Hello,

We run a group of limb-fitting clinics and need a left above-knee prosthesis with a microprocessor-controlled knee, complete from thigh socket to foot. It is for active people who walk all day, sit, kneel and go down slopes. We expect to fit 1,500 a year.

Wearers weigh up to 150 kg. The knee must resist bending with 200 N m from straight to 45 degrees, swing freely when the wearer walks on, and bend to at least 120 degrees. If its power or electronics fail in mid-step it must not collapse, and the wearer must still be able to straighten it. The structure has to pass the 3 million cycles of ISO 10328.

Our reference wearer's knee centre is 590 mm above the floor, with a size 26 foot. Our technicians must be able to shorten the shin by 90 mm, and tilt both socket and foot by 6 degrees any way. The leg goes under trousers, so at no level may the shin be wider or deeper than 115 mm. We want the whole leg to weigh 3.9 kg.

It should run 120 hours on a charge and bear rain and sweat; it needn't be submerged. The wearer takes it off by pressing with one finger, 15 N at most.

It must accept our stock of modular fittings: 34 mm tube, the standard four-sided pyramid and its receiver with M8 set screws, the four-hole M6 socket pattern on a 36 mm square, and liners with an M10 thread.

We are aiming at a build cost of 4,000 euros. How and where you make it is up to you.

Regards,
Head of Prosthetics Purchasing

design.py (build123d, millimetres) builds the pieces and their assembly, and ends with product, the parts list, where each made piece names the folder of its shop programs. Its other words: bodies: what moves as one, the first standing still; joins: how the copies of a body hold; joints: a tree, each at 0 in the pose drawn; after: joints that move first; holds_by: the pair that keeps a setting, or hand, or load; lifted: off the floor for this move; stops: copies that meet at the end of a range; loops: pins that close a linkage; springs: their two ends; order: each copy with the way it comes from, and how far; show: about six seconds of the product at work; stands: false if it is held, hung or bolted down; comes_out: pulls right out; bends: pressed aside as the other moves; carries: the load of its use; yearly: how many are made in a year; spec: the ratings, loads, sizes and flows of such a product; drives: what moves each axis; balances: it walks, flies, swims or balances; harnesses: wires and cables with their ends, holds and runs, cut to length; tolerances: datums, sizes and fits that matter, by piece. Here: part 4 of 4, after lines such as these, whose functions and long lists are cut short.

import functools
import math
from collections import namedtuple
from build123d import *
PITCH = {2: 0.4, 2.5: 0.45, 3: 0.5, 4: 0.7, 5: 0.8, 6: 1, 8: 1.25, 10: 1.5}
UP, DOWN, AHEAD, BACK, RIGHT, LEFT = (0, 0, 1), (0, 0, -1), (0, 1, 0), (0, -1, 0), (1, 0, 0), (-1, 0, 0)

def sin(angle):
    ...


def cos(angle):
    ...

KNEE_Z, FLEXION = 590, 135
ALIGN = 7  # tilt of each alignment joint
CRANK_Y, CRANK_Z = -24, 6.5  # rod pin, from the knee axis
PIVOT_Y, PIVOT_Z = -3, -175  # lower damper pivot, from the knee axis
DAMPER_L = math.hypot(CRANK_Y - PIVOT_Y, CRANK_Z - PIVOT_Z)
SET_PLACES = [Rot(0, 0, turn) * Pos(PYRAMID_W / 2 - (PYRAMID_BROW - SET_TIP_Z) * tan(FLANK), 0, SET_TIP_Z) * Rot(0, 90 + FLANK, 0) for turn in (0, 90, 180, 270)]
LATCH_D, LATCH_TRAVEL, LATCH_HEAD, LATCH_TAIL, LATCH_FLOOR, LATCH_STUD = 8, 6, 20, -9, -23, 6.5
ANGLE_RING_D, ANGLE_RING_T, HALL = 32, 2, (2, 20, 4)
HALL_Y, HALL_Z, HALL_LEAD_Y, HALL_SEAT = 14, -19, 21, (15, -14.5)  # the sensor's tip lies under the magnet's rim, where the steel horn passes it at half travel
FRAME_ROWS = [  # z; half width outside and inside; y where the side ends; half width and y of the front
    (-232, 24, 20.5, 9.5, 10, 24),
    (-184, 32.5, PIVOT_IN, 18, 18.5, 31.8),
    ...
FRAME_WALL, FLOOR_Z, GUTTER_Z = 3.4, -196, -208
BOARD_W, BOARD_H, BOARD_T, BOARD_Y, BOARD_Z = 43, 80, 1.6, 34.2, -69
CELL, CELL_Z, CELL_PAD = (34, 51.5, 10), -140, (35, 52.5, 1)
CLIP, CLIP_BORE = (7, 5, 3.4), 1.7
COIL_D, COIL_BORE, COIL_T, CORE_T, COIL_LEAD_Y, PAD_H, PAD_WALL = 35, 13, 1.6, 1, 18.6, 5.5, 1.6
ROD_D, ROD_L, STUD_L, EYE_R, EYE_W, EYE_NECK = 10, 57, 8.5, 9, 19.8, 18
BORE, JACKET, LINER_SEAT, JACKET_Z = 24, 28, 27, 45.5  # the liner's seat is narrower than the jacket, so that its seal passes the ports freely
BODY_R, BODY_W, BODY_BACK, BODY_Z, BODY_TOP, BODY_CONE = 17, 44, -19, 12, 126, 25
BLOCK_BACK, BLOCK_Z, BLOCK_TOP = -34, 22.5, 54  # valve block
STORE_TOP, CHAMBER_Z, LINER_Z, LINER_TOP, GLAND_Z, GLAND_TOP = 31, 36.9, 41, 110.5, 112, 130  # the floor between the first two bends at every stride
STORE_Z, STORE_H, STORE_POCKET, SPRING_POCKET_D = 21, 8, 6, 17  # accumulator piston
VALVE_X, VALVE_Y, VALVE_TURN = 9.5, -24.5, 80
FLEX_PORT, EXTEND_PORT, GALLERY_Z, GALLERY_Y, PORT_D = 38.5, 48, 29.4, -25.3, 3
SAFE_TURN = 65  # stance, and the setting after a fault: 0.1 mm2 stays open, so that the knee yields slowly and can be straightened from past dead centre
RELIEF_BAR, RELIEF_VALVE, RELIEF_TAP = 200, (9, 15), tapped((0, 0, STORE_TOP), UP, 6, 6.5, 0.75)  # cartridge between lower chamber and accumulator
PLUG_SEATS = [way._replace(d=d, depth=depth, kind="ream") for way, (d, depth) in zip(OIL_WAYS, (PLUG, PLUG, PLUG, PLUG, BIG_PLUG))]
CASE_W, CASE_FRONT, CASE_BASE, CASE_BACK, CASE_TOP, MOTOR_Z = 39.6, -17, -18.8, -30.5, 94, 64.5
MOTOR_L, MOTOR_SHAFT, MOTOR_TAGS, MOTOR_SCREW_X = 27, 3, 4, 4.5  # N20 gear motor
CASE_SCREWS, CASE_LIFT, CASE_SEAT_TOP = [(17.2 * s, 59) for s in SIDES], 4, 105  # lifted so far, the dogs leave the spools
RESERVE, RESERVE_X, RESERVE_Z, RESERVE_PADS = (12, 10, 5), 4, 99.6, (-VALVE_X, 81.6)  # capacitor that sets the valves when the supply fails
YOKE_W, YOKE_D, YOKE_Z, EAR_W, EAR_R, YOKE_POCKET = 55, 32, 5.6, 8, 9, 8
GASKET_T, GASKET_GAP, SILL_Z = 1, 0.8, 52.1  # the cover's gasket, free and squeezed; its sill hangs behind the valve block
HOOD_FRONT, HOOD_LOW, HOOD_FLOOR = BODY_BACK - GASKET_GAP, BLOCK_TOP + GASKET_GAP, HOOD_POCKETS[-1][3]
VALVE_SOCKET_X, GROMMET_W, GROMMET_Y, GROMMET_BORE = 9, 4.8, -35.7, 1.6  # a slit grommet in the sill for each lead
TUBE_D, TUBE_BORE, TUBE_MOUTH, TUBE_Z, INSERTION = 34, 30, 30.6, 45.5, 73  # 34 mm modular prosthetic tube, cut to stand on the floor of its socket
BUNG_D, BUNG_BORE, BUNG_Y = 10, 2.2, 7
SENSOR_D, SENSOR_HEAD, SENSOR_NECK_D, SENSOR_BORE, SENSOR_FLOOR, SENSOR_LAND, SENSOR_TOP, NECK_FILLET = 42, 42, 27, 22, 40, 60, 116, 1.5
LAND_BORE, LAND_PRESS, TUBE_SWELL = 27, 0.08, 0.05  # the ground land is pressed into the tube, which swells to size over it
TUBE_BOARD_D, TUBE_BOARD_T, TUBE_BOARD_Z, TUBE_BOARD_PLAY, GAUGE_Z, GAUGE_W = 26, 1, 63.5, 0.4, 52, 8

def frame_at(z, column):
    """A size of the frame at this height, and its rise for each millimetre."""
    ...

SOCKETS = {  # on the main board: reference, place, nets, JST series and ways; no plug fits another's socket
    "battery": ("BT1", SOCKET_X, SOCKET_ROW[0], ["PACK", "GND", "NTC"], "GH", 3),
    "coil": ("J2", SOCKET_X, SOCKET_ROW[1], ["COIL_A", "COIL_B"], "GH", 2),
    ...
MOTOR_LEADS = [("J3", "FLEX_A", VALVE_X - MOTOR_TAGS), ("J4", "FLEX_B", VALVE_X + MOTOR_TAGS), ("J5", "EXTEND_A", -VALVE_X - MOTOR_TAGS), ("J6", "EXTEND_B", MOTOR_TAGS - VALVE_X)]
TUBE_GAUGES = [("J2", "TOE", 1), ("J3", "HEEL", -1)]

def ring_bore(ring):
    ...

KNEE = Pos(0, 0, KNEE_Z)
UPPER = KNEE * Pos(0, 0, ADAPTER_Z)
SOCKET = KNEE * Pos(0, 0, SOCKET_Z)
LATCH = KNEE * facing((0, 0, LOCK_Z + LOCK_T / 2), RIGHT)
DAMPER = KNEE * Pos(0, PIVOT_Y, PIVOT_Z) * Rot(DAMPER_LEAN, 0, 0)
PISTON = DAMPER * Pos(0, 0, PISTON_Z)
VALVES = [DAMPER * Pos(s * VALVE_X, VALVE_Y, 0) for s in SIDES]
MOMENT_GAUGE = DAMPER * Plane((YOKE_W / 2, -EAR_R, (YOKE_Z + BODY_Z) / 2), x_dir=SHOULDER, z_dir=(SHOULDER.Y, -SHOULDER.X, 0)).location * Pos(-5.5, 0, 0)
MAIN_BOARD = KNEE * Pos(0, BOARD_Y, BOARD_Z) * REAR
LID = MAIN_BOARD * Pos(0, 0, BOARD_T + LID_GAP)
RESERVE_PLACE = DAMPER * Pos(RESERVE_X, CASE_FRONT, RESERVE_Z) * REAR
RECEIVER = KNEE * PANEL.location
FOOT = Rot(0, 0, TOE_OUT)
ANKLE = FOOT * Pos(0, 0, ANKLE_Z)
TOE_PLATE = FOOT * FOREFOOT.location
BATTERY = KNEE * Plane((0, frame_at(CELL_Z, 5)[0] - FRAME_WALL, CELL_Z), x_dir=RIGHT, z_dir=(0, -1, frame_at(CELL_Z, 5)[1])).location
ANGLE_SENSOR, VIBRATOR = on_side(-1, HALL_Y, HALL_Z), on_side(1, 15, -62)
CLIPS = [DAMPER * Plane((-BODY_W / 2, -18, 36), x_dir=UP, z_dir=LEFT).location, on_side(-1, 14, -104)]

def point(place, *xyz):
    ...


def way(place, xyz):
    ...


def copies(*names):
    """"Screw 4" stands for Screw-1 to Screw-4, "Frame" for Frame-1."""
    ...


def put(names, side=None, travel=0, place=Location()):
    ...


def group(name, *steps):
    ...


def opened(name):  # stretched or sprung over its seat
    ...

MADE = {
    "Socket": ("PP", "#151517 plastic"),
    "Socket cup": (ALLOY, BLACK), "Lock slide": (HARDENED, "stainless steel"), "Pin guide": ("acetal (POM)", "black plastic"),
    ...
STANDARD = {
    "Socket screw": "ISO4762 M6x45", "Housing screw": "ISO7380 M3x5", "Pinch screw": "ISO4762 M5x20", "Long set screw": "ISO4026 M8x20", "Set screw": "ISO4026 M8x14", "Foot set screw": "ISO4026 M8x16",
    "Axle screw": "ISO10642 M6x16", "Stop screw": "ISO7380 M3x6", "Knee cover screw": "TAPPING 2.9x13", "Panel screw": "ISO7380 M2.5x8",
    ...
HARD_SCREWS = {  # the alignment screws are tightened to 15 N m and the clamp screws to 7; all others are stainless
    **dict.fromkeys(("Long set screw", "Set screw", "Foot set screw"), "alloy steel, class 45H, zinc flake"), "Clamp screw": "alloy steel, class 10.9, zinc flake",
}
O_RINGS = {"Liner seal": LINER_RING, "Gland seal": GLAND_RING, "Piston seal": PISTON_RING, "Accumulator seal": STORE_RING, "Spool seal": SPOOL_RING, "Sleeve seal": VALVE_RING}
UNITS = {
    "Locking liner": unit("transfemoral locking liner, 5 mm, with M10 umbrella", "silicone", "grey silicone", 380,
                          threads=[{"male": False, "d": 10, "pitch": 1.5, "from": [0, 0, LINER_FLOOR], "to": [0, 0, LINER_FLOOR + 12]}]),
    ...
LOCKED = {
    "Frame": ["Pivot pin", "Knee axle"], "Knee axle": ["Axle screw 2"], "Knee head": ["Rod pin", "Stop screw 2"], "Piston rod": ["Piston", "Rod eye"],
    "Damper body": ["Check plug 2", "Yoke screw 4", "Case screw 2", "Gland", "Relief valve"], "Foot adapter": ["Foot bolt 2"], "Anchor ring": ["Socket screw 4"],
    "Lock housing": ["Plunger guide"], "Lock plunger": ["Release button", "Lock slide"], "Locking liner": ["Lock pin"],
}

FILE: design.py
# Each alignment joint: its receiver's body, its pyramid's piece, its place, and its four set screws
ALIGNMENTS = {
    "adapter alignment": ("thigh", "Double adapter-1", UPPER, ["Long set screw-1", "Set screw-1", "Set screw-2", "Set screw-3"]),
    "upper alignment": ("collar", "Knee head-1", KNEE, ["Set screw-4", "Set screw-5", "Set screw-6", "Set screw-7"]),
    "lower alignment": ("shin", "Foot adapter-1", ANKLE, copies("Foot set screw 4")),
}
BACKED_OFF = 1260  # degrees that a set screw is undone to free the whole tilt; once tilted, the opposite screw runs in past its drawn place


def screw_body(copy):
    return copy.lower().replace("-", " ")


def alignment(name, on, moves):
    body, piece, place, screws = ALIGNMENTS[name]
    return [*({"name": screw_body(screw), "type": "screw", "on": body, "moves": screw_body(screw), "at": point(place * seat, 0, 0, 0), "axis": way(place * seat, UP),
               "pitch": PITCH[8], "range": [0, BACKED_OFF]} for screw, seat in zip(screws, SET_PLACES)),
            {"name": name, "type": "ball", "on": on, "moves": moves, "at": point(place, 0, 0, 0), "axis": UP, "range": {"tilt": [-ALIGN, ALIGN], "lean": [-ALIGN, ALIGN], "turn": [-3, 3]},
             "after": {screw_body(screw): BACKED_OFF for screw in screws}, "holds_by": [screws[0], piece],
             "lifts_off": True}]  # only with its screws undone: in use they lock the pyramid in


def set_screws(name):
    _, _, place, screws = ALIGNMENTS[name]
    return [put(screw, UP, 20, place * seat) for screw, seat in zip(screws, SET_PLACES)]


def piston_travel(flexion):
    y, z = CRANK_Y * cos(flexion) - CRANK_Z * sin(flexion), CRANK_Y * sin(flexion) + CRANK_Z * cos(flexion)
    return DAMPER_L - math.hypot(y - PIVOT_Y, z - PIVOT_Z)


STORE_RATIO = (ROD_D / BORE) ** 2  # the accumulator takes the oil that the rod displaces


def phase(flexion, flexion_valve, extension_valve, seconds):
    return {"move": {"knee": flexion, "flexion valve": flexion_valve, "extension valve": extension_valve, "accumulator": round(STORE_RATIO * piston_travel(flexion), 2)}, "seconds": seconds}


ORDER = [
    group("liner", put("Cylinder liner"), opened("Liner seal")),
    group("piston", put("Piston"), opened("Piston seal"), opened("Slide ring"), opened("Guide band")),
    group("gland", put("Gland"), put("Rod bush", UP, 20, DAMPER), put("Wiper", UP, 10, DAMPER), put("Rod seal", DOWN, 10, DAMPER), opened("Gland seal")),
    group("rod", put("Piston rod"), put("@piston", DOWN, 15, DAMPER), put("Seal retainer", UP, 80, DAMPER), put("@gland", UP, 80, DAMPER)),
    group("eye", put("Rod eye"), put("Eye bush", RIGHT, 20)),
    group("accumulator", put("Accumulator piston"), opened("Accumulator seal"), opened("Backup ring")),
    group("yoke", put("Load yoke"), put("Pivot bush-1", RIGHT, 12), put("Pivot bush-2", LEFT, 12), put("Moment gauge", DOWN, 20, DAMPER)),
    *(group(f"valve {k}", put(f"Valve sleeve-{k}"), opened(f"Sleeve seal-{k}")) for k in (1, 2)),
    *(group(f"spool {k}", put(f"Valve spool-{k}"), opened(f"Spool seal-{k}")) for k in (1, 2)),
    *(group(f"driver {k}", put(f"Valve driver-{k}"), put(f"Valve magnet-{k}", UP, 8, DAMPER)) for k in (1, 2)),
    group("servos", put("Servo case"), *(put(f"Valve motor-{k}, Valve motor shaft-{k}", UP, 40, DAMPER) for k in (1, 2)), put("Motor screw 4", DOWN, 12, DAMPER),
          *(put(f"@driver {k}", DOWN, 15, DAMPER) for k in (1, 2)), put("Spool set screw 2", BACK, 15, DAMPER)),
    group("damper", put("Damper body"), *(put(name, BACK, 25, DAMPER) for name in ("Check spring 2", "Check poppet 2", "Check seat 2", "Check plug 2")),
          *(put(f"Gallery plug-{k + 1}", tuple(-Vector(hole.along)), 8, DAMPER) for k, hole in enumerate(PLUG_SEATS[:-1])), put("Riser plug", DOWN, 20, DAMPER),
          *(put(name, UP, 100, DAMPER) for name in ("Relief valve", "@liner", "Extension spring", "@rod", "@eye")),
          *(put(name, DOWN, 30, DAMPER) for name in ("@accumulator", "Accumulator spring", "@yoke", "Yoke screw 4")),
          *(put(f"@{name} {k}") | {"path": [way(DAMPER, (0, 0, 25)), way(DAMPER, (0, -25, 0))]} for name in ("valve", "spool") for k in (1, 2)),
          put("@servos") | {"path": [way(DAMPER, (0, 0, CASE_LIFT)), way(DAMPER, (0, -25, 0))]}, put("Case screw 2", BACK, 25, DAMPER),
          put("Reserve capacitor", BACK, 15, DAMPER), put("Fill seal", LEFT, 5), put("Fill screw", LEFT, 12), put("Cable clip-1", LEFT, 8),
          *(put(name, BACK, 25, DAMPER) for name in ("Cover gasket", "Valve board", "Small screw-1", "Finned cover", "Sealing washer 2", "Lower cover screw, Upper cover screw"))),
    group("head", put("Knee head"), *(put(f"Needle bearing cup-{k}, Needle bearing cage-{k}", side, 15) for k, side in ((1, RIGHT), (2, LEFT))), put("Angle magnet", LEFT, 8),
          put("Flexion stop", BACK, 30), put("Stop screw 2", BACK, 25), put("@damper", BACK, 90), put("Eye washer 2", BACK, 20), put("Rod pin", RIGHT, 50), opened("Pin circlip 2")),
    group("lid", put("Electronics cover"), put("Board gasket", DOWN, 5, LID), put("Vent membrane", UP, 15, LID)),
    group("panel", put("Rear panel"), *(put(name, UP, 10, RECEIVER) for name in ("Ferrite core", "Charging coil", "Charging cap"))),
    group("wired board", put("Tube board")),  # its lead is soldered on before it goes into the land
    group("tube", put("Sensor receiver"), put("Tube gauge-1", AHEAD, 10, ANKLE), put("Tube gauge-2", BACK, 10, ANKLE), put("@wired board", UP, 60), opened("Tube ring"),
          put("Shin tube", UP, 80)),  # pressed home, scale forward, wet with epoxy, which eases it on and seals the fit; the ring only seals, so that all load passes the gauges
    group("foot", put("Main spring"), put("Heel spring", DOWN, 20, TOE_PLATE), put("Heel bolt 2", DOWN, 30, TOE_PLATE), put("Heel washer 2", UP, 15, TOE_PLATE), put("Heel nut 2", UP, 15, TOE_PLATE),
          put("Foot adapter", AHEAD, 30, FOOT), put("Foot washer 2", BACK, 10, FOOT), put("Foot bolt 2", BACK, 35, FOOT), opened("Foot shell")),
    group("lock", put("Lock housing"), put("Lock spring", RIGHT, 55), put("Lock slide", UP, 15), put("Pin guide", UP, 10), put("Plunger guide", RIGHT, 15), put("Lock plunger", RIGHT, 35),
          put("Release button", RIGHT, 15), put("Housing screw", BACK, 12)),
    group("socket", put("Socket plate"), put("Length adapter", DOWN, 25), put("Pinch screw", RIGHT, 40), put("@lock", UP, 10), put("Socket cup", UP, 10), put("Socket", UP, 20), put("Anchor ring", UP, 200),
          put("Socket screw 4", DOWN, 46)),
    group("sleeve", put("Locking liner"), put("Lock pin", DOWN, 15)),
    put("Frame"), put("Tube clamp", DOWN, 35), opened("Cable bung"), put("Extension bumper 2", UP, 20), put("Side pad-1", RIGHT, 10), put("Side pad-2", LEFT, 10),
    put("Knee cover", AHEAD, 30), put("Knee cover screw 2", BACK, 70), put("Angle sensor") | {"path": [[5, 0, 0], [0, -50, 0]]}, put("Cable clip-2", RIGHT, 15), put("Vibrator", LEFT, 15),
    put("Main board", BACK, 90), put("@lid", BACK, 90), put("Board screw 6", BACK, 90), put("Battery pad", BACK, 90), put("Battery", BACK, 90), put("@tube", DOWN, 80), put("Clamp screw 2", RIGHT, 35),
    put("@head", BACK, 110), put("Thrust washer 2", UP, 40), put("Knee axle", RIGHT, 75), put("Pivot pin", RIGHT, 85), opened("Pivot circlip 2"),
    put("@panel", UP, 20, RECEIVER), put("Panel screw 4", UP, 12, RECEIVER), opened("Well seal 2"),
    opened("Protector"), put("Axle cap-1", RIGHT, 15), put("Axle cap-2", LEFT, 15), put("Axle screw-1", RIGHT, 20), put("Axle screw-2", LEFT, 20),
    put("@foot", DOWN, 20), *set_screws("lower alignment"), put("Double adapter", UP, 20), *set_screws("upper alignment"),
    put("@socket", UP, 20), *set_screws("adapter alignment"),
    put("@sleeve", UP, 240),  # the pin's ramps push the slide aside
]

# Rails. PACK: the 3.7 V cell. VBAT: the same behind the fuse F1, 0.7 A at most; U4 on the main board charges it from the coil at 0.28 A.
# HELD: VBAT on the valve board, backed by the reserve capacitor. +3V3: a regulator on each of the main and valve boards, 30 mA at most.
# PULSED: +3V3 behind Q3 on the main board and Q2 on the valve board, for the Hall sensors and the moment gauge (10.6 mA); it is on for 1 ms in 10, and while a valve motor runs.
# A day takes 104 mAh for 16 hours awake (6.5 mA), 14 for 8 asleep and 126 for the motors in 5000 strides: four fifths of the cell last 140 hours.
# Valve motors: the bridges U2 and U7 on the valve board, limited to 0.4 A each, by the motor leads. Spool angles: U4 and U5 there. Moment gauge: U3 there, by its own lead.
# Valve board: the valve bus. Tube gauges: U1 on the tube board, and on by tube lead and tube cable. Knee angle sensor: U1 on the main board. Vibrator: Q1 there.
COLOURS = {"PACK": "red", "VBAT": "red", "RESERVE": "red", "+3V3": "orange", "PULSED": "orange", "GND": "black"}
SIGNALS = ["white", "yellow", "blue", "green"]
GAUGE_NETS = ["+3V3", "SENSE-", "SENSE+", "GND"]


def on_main(name):
    return {"board": "Main board-1", "ref": SOCKETS[name][0]}


def lead(copy, place, at, out, row, pitch=1):
    return {"on": copy, "by": "lead", "at": point(place, *at), "out": way(place, out), "row": way(place, row), "pitch": pitch}


def stuck(copy, place, at, along):
    return {"by": "glue", "on": copy, "at": point(place, *at), "along": way(place, tuple(Vector(along).normalized()))}


def in_channel(side, z, share):
    """A hold on the frame's slanting front wall, this share of the way out from the edge of the flat front."""
    (outer, _), (rear, _), (flat, _), (front, _) = (frame_at(z, column) for column in (2, 3, 4, 5))
    x, y = flat - 1 + share * (outer - flat + 1), front - FRAME_WALL + share * (rear - 1 - front + FRAME_WALL)
    return stuck("Frame-1", KNEE, (side * (x - 1), y - 1, z), (side * frame_at(z, 4)[1], frame_at(z, 5)[1], 1))


def clipped(k):
    return {"by": f"Cable clip-{k + 1}", "at": point(CLIPS[k], 0, 0, CLIP[2] / 2), "along": way(CLIPS[k], AHEAD)}


def over_socket(name):
    _, x, y, *_ = SOCKETS[name]
    return point(MAIN_BOARD, x + math.copysign(3, x), y, BOARD_T + 15)


def in_grommet(side):
    return {"by": "Cover gasket-1", "at": point(DAMPER, side * VALVE_SOCKET_X, GROMMET_Y, (SILL_Z + HOOD_LOW) / 2), "along": way(DAMPER, UP)}


def harness(name, after, nets, first, last, *run, size="AWG30 PTFE", amps=0.05, **more):
    """A bundle from one end to the other; run lists its free lengths, points and holds in turn."""
    holds = {f"hold {k}": item for k, item in enumerate(run) if isinstance(item, dict)}
    return {"name": name, "after": after, "ends": {"a": first, "b": last}, "holds": holds,
            "runs": [{"via": ["a", *(f"hold {k}" if isinstance(item, dict) else item for k, item in enumerate(run)), "b"], **more}],
            "wires": [[net, f"a.{k + 1}", f"b.{k + 1}", f"{size} {COLOURS.get(net, SIGNALS[k])}", amps] for k, net in enumerate(nets)]}


def to_main(title, name, after, first, *run, plugged=None, **more):
    return harness(title, after, SOCKETS[name][3], first, on_main(name) | ({"after": plugged} if plugged else {}), *run, **more)


def tube_plug(out, mate):
    return {"by": "PicoBlade 4", "at": point(KNEE, 0, 0, TUBE_PLUG_Z), "out": out, "row": RIGHT, "body": "shin", "mates": mate, "after": "@tube"}


def coiled(low, high, quarters):
    return [point(KNEE, -10 * cos(90 * k), -10 * sin(90 * k), low + (high - low) * k / (quarters - 1)) for k in range(quarters)]


def gauge_lead(copy, reference, name, side):
    """Round the neck and in through its side; the slack under the board lets that be soldered outside the land."""
    place = ANKLE * Rot(0, 0, 90 * side)
    edge = place * Rot(0, 0, math.degrees(math.asin(GAUGE_W / 2 / GAUGE_LEAD_R)))
    path = [(40, GAUGE_LEAD_R, 0), (60, GAUGE_LEAD_R, 0), (80, GAUGE_LEAD_R, 0), (95, SENSOR_BORE / 2, 0), *((135 + 45 * k, 6, abs(k - 4) - 4) for k in range(13))]
    return harness(f"Gauge lead {name}", copy, [net.replace("SENSE", name) for net in GAUGE_NETS], lead(copy, edge, (GAUGE_LEAD_R, 0, GAUGE_Z), AHEAD, UP),
                   {"board": "Tube board-1", "ref": reference, "out": DOWN}, 100, *(point(place, r * cos(a), r * sin(a), GAUGE_Z + z) for a, r, z in path), size="AWG32 PTFE", cover="twisted")


SKIRT, TUBE_PLUG_Z, GAUGE_LEAD_R = BODY_W / 2 + 1.1, -260, (SENSOR_NECK_D + TUBE_MOUTH) / 4
HARNESSES = [
    to_main("Battery lead", "battery", "Battery-1", lead("Battery-1", BATTERY, (12, CELL[1] / 2, 9.5), AHEAD, RIGHT, 1.5), 27, point(KNEE, 14, 19, -103), size="AWG28 silicone", amps=0.7),
    to_main("Angle lead", "angle", "Board screw-6", lead("Angle sensor-1", KNEE, (1 - FRAME_ROWS[-1][2], HALL_LEAD_Y, HALL_Z - HALL[2] / 2), DOWN, AHEAD),
            30, in_channel(-1, -48, 0.7), 45, over_socket("angle")),
    to_main("Vibrator lead", "vibrator", "Board screw-6", lead("Vibrator-1", VIBRATOR, (0, -5, 1.5), BACK, RIGHT), 30, point(KNEE, 29, 16, -76), over_socket("vibrator"), amps=0.1),
    to_main("Coil lead", "coil", "@panel", lead("Charging coil-1", RECEIVER, (0, COIL_LEAD_Y, -0.5), DOWN, RIGHT, 0.8),
            85, point(KNEE, 8, -20, -188), point(KNEE, 14, 5, -193), in_channel(1, -180, 0.45), 63, in_channel(1, -120, 0.6), 50, over_socket("coil"), amps=0.4, cover="twisted"),
    # Both leads reach past the tube's mouth, so that it can be drawn out and unplugged; their slack lies coiled in it
    harness("Tube lead", "Tube board-1", SOCKETS["tube"][3], {"board": "Tube board-1", "ref": "J1", "out": UP}, tube_plug(DOWN, "Tube cable.a"),
            188, *coiled(TUBE_PLUG_Z - 55, TUBE_PLUG_Z - 18, 8), cover="twisted"),
    to_main("Tube cable", "tube", "Battery-1", tube_plug(UP, "Tube lead.b"), 135, *coiled(TUBE_PLUG_Z + 16, TUBE_PLUG_Z + 42, 6),
            {"by": "Cable bung-1", "at": point(KNEE, 0, BUNG_Y, FLOOR_Z - 2), "along": UP}, 40, in_channel(-1, -175, 0.45), 54, in_channel(-1, -125, 0.5), 45, over_socket("tube"), cover="twisted"),
    to_main("Valve bus", "valves", "Small screw-1", {"board": "Valve board-1", "ref": "J1"},
            15, in_grommet(-1), 12, stuck("Damper body-1", DAMPER, (-VALVE_SOCKET_X - 4.5, BLOCK_BACK - 1.1, 44), (-1, 0, -1.3)), 26, point(DAMPER, -SKIRT + 1, -33, 37), clipped(0),
            62, point(KNEE, -28, -2, -132), clipped(1) | {"after": "@head"}, 35, over_socket("valves"), plugged="@head", amps=0.6, cover="twisted"),
    harness("Moment lead", "Small screw-1", ["PULSED", *GAUGE_NETS[1:]], lead("Moment gauge-1", MOMENT_GAUGE, (0, 0, 1), UP, RIGHT), {"board": "Valve board-1", "ref": "J2"},
            28, point(DAMPER, SKIRT + 1, -17, 15), stuck("Damper body-1", DAMPER, (SKIRT, -21, 32), (0, -0.4, 1)),
            27, point(DAMPER, SKIRT - 1, -33, 40), stuck("Damper body-1", DAMPER, (VALVE_SOCKET_X + 4.5, BLOCK_BACK - 1.1, 45), (-1, 0, 1.3)), 11, in_grommet(1), 15),
    *(harness(f"Motor lead {net}", "Small screw-1", [net], {"board": "Valve board-1", "ref": reference, "out": way(DAMPER, UP)},
              {"on": f"Valve motor-{1 if x > 0 else 2}", "by": "solder", "at": point(DAMPER, x, VALVE_Y - 0.9, MOTOR_Z + MOTOR_L - 2.2), "out": way(DAMPER, BACK)},
              10, point(DAMPER, x, -30.2, 87), size="AWG32 PTFE", amps=0.3, dressed=True) for reference, net, x in MOTOR_LEADS),
    *(gauge_lead(copy, *gauge) for copy, gauge in zip(copies("Tube gauge 2"), TUBE_GAUGES)),
    harness("Reserve lead", "Small screw-1", ["RESERVE", "GND"], lead("Reserve capacitor-1", RESERVE_PLACE, (-RESERVE[0] / 2, -2.5, 3.5), LEFT, UP), {"board": "Valve board-1", "ref": "J7", "out": way(DAMPER, UP)},
            26, *(point(DAMPER, RESERVE_PADS[0], y, z) for y, z in ((-22, 95), (-28, 90), (-30.2, 88))), size="AWG32 PTFE", amps=0.4, cover="bonded"),
]

product = {
    "name": "Microprocessor knee prosthesis",
    "yearly": 1500,
    "pieces": {
        **{name: {"folder": name.lower().replace(" ", "_"), "material": material, "finish": finish} for name, (material, finish) in MADE.items()},
        **{name: {"bought": size, "finish": "blackened steel" if name in ("Stop screw", "Board screw") else "stainless steel", "material": "stainless steel A4"} for name, size in STANDARD.items()},
        **{name: {"bought": STANDARD[name], "finish": "zinc steel", "material": material} for name, material in HARD_SCREWS.items()},
        **{name: {"bought": f"ORING {ring_bore(ring):g}x{ring.cord:g}", "material": "rubber NBR"} for name, ring in O_RINGS.items()},
        "Sealing washer": {"bought": "NYLON M3", "material": "PA6", "finish": "grey plastic"},
        **UNITS,
    },
    "bodies": {
        "head": copies("Knee head", "Needle bearing cup 2", "Angle magnet", "Rod pin", "Eye washer 2", "Pin circlip 2", "Flexion stop", "Stop screw 2"),
        "thigh": copies("Socket", "Socket cup", "Anchor ring", "Lock housing", "Housing screw", "Pin guide", "Plunger guide", "Lock spring", "Socket plate", "Socket screw 4", "Pinch screw", "Length adapter"),
        "release": copies("Lock slide", "Lock plunger", "Release button"),
        "sleeve": copies("Locking liner", "Lock pin"),
        "collar": copies("Double adapter"),
        "shin": copies("Frame", "Knee axle", "Needle bearing cage 2", "Thrust washer 2", "Axle cap 2", "Axle screw 2", "Extension bumper 2", "Side pad 2", "Protector", "Knee cover",
                       "Knee cover screw 2", "Rear panel", "Panel screw 4", "Ferrite core", "Charging coil", "Charging cap", "Main board", "Electronics cover", "Board screw 6", "Battery pad",
                       "Battery", "Angle sensor", "Vibrator", "Cable clip-2", "Tube clamp", "Clamp screw 2", "Pivot pin", "Pivot circlip 2", "Cable bung", "Shin tube", "Sensor receiver",
                       "Tube ring", "Tube gauge 2", "Tube board", "Board gasket", "Vent membrane", "Well seal 2"),
        "cylinder": copies("Damper body", "Cylinder liner", "Liner seal", "Seal retainer", "Gland", "Gland seal", "Rod seal", "Rod bush", "Wiper", "Extension spring",
                           "Accumulator spring", "Load yoke", "Yoke screw 4", "Pivot bush 2", "Moment gauge", "Gallery plug 4", "Riser plug", "Check plug 2", "Check seat 2", "Check poppet 2",
                           "Check spring 2", "Fill seal", "Fill screw", "Valve motor 2", "Motor screw 4", "Servo case", "Case screw 2", "Valve board", "Small screw-1", "Finned cover",
                           "Lower cover screw", "Upper cover screw", "Cable clip-1", "Relief valve", "Valve sleeve 2", "Sleeve seal 2", "Reserve capacitor", "Cover gasket", "Sealing washer 2"),
        "rod": copies("Piston rod", "Piston", "Piston seal", "Slide ring", "Guide band", "Rod eye", "Eye bush"),
        "accumulator": copies("Accumulator piston", "Accumulator seal", "Backup ring"),
        **{f"{name} spool": [f"{piece}-{k}" for piece in ("Valve spool", "Spool seal", "Valve driver", "Valve magnet", "Spool set screw", "Valve motor shaft")] for k, name in ((1, "flexion"), (2, "extension"))},
        "foot": copies("Foot adapter", "Main spring", "Foot washer 2", "Foot bolt 2", "Heel spring", "Heel bolt 2", "Heel washer 2", "Heel nut 2", "Foot shell"),
        **{screw_body(screw): [screw] for *_, screws in ALIGNMENTS.values() for screw in screws},
    },

    "joins": [[copy, f"{host}-1", how] for how, host, names in (
        ("press", "Knee head", ["Needle bearing cup 2"]), ("press", "Rod eye", ["Eye bush"]), ("press", "Load yoke", ["Pivot bush 2"]), ("press", "Gland", ["Rod bush", "Wiper"]),
        ("press", "Damper body", ["Gallery plug 4", "Riser plug", "Valve sleeve 2"]), ("press", "Sensor receiver", ["Shin tube"]),
        ("glue", "Frame", ["Extension bumper 2", "Side pad 2", "Battery pad", "Angle sensor", "Vibrator", "Cable clip-2"]),
        ("glue", "Damper body", ["Cable clip-1", "Reserve capacitor", "Cover gasket"]), ("glue", "Battery pad", ["Battery"]), ("glue", "Electronics cover", ["Board gasket", "Vent membrane"]),
        ("glue", "Knee head", ["Angle magnet"]), ("glue", "Load yoke", ["Moment gauge"]),
        ("glue", "Rear panel", ["Ferrite core", "Charging cap"]), ("glue", "Ferrite core", ["Charging coil"]), ("glue", "Sensor receiver", ["Tube gauge 2", "Tube board"]),
        ("clamp", "Tube clamp", ["Frame"]), ("clamp", "Frame", ["Shin tube"]), ("snap", "Heel spring", ["Foot shell"]),
        *(("glue", host, names) for host, names in LOCKED.items()),
    ) for copy in copies(*names)] + [[f"{piece}-{k}", f"Valve driver-{k}", "glue"] for piece in ("Valve magnet", "Spool set screw") for k in (1, 2)],
    "joints": [
        *alignment("upper alignment", "head", "collar"),
        *alignment("adapter alignment", "collar", "thigh"),
        {"name": "release", "type": "slide", "on": "thigh", "moves": "release", "at": point(LATCH, 0, 0, 0), "axis": LEFT, "range": [0, LATCH_TRAVEL]},
        {"name": "doffing", "type": "slide", "on": "thigh", "moves": "sleeve", "at": point(SOCKET, 0, 0, 0), "axis": UP, "range": [0, 240], "after": {"release": LATCH_TRAVEL}, "comes_out": True,
         "holds_by": ["Lock slide-1", "Lock pin-1"]},
        {"name": "knee", "type": "hinge", "on": "head", "moves": "shin", "at": point(KNEE, 0, 0, 0), "axis": LEFT, "range": [0, FLEXION], "lifted": True,
         "holds_by": "load"},  # the wearer moves it, and the oil behind the valves holds it
        {"name": "lower pivot", "type": "hinge", "on": "shin", "moves": "cylinder", "at": point(DAMPER, 0, 0, 0), "axis": LEFT},
        {"name": "damper", "type": "slide", "on": "cylinder", "moves": "rod", "at": point(PISTON, 0, 0, 0), "axis": way(DAMPER, DOWN)},
        {"name": "accumulator", "type": "slide", "on": "cylinder", "moves": "accumulator", "at": point(DAMPER, 0, 0, STORE_Z), "axis": way(DAMPER, DOWN),
         "range": [STORE_Z + STORE_H - STORE_TOP, STORE_Z - BODY_Z - 1], "holds_by": "load"},
        *({"name": f"{name} valve", "type": "hinge", "on": "cylinder", "moves": f"{name} spool", "at": point(place, 0, 0, BLOCK_TOP), "axis": way(DAMPER, UP), "range": [0, VALVE_TURN]}
          for name, place in zip(("flexion", "extension"), VALVES)),
        *alignment("lower alignment", "shin", "foot"),
    ],
    "loops": [{"between": ["rod", "head"], "at": point(KNEE, 0, CRANK_Y, CRANK_Z), "axis": RIGHT}],
    "stops": [
        {"joint": "knee", "at": 0, "between": ["Knee head-1", "Extension bumper-1"]},
        {"joint": "knee", "at": FLEXION, "between": ["Knee head-1", "Frame-1"]},
        {"joint": "doffing", "at": 0, "between": ["Locking liner-1", "Anchor ring-1"]},
        *({"joint": "release", "at": at, "between": ["Lock slide-1", "Lock housing-1"]} for at in (0, LATCH_TRAVEL)),
        *({"joint": f"{name} valve", "at": at, "between": [f"Valve driver-{k}", f"Valve sleeve-{k}"]} for k, name in ((1, "flexion"), (2, "extension")) for at in (0, VALVE_TURN)),
    ],
    "bends": [["Flexion stop-1", "Frame-1"]],
    # The knee has no motor: the wearer swings it, and these two servos set how hard the damper resists. Their peak is at the driver's limit of 0.4 A.
    "drives": [{"joint": f"{name} valve", "by": [f"Valve motor-{k}", f"Valve motor shaft-{k}"], "rated": 0.015, "peak": 0.04, "speed": 1200} for k, name in ((1, "flexion"), (2, "extension"))],
    "springs": [
        {"copy": "Lock spring-1", "from": ["thigh", point(LATCH, 0, 0, LATCH_FLOOR)], "to": ["release", point(LATCH, 0, 0, LATCH_TAIL)]},
        {"copy": "Extension spring-1", "from": ["cylinder", point(DAMPER, 0, 0, CHAMBER_Z)], "to": ["rod", point(PISTON, 0, 0, 0)]},
        {"copy": "Accumulator spring-1", "from": ["cylinder", point(DAMPER, 0, 0, YOKE_POCKET)], "to": ["accumulator", point(DAMPER, 0, 0, STORE_Z + STORE_POCKET)]},
    ],
    "tolerances": {
        "Shin tube": {"features": [{"at": [TUBE_BORE / 2, 0, (SENSOR_LAND + SENSOR_TOP) / 2 - TUBE_Z], "size": "H7", "ra": 0.8}]},
        "Sensor receiver": {"features": [{"at": [(TUBE_BORE + LAND_PRESS) / 2, 0, (SENSOR_LAND + SENSOR_TOP) / 2], "size": "js6", "ra": 0.4}]},
    },
    "harnesses": HARNESSES,
    "order": ORDER,
    "show": [phase(4, 62, 25, 0.4), phase(18, SAFE_TURN, 45, 0.5), phase(2, SAFE_TURN, 50, 0.5), phase(30, 5, 12, 0.4), phase(65, 22, 0, 0.5), phase(0, 60, 50, 0.7), phase(125, 50, 0, 1.7), phase(0, 0, 0, 1.3)],
    "stands": False,
    "balances": True,
    "carries": [{"on": ["Main spring-1", "Heel spring-1"], "newtons": 1470, "way": UP}],  # the floor under a wearer of 150 kg
    "spec": {  # varnished boards, sealed bearings and a closed tube bear rain and sweat
        "grams": 3900,
        "volts": 3.7,
        "run_hours": 120,
        "loads": [{"in": "Damper body-1", "bar": RELIEF_BAR}],  # the knee then resists with 200 N m up to 45 degrees, 140 at 70 and 64 at 90; past 104, in sitting and kneeling, it folds freely
        "flows": [{"of": "oil", "bar": RELIEF_BAR, "in": point(DAMPER, 0, 7, height), "out": point(DAMPER, 0, 0, STORE_TOP - 1), "open": {f"{name} valve": 0}, "shut": {f"{name} valve": VALVE_TURN}}
                  for name, height in (("flexion", FLEX_PORT), ("extension", LINER_TOP - 1.5))],
    },
}
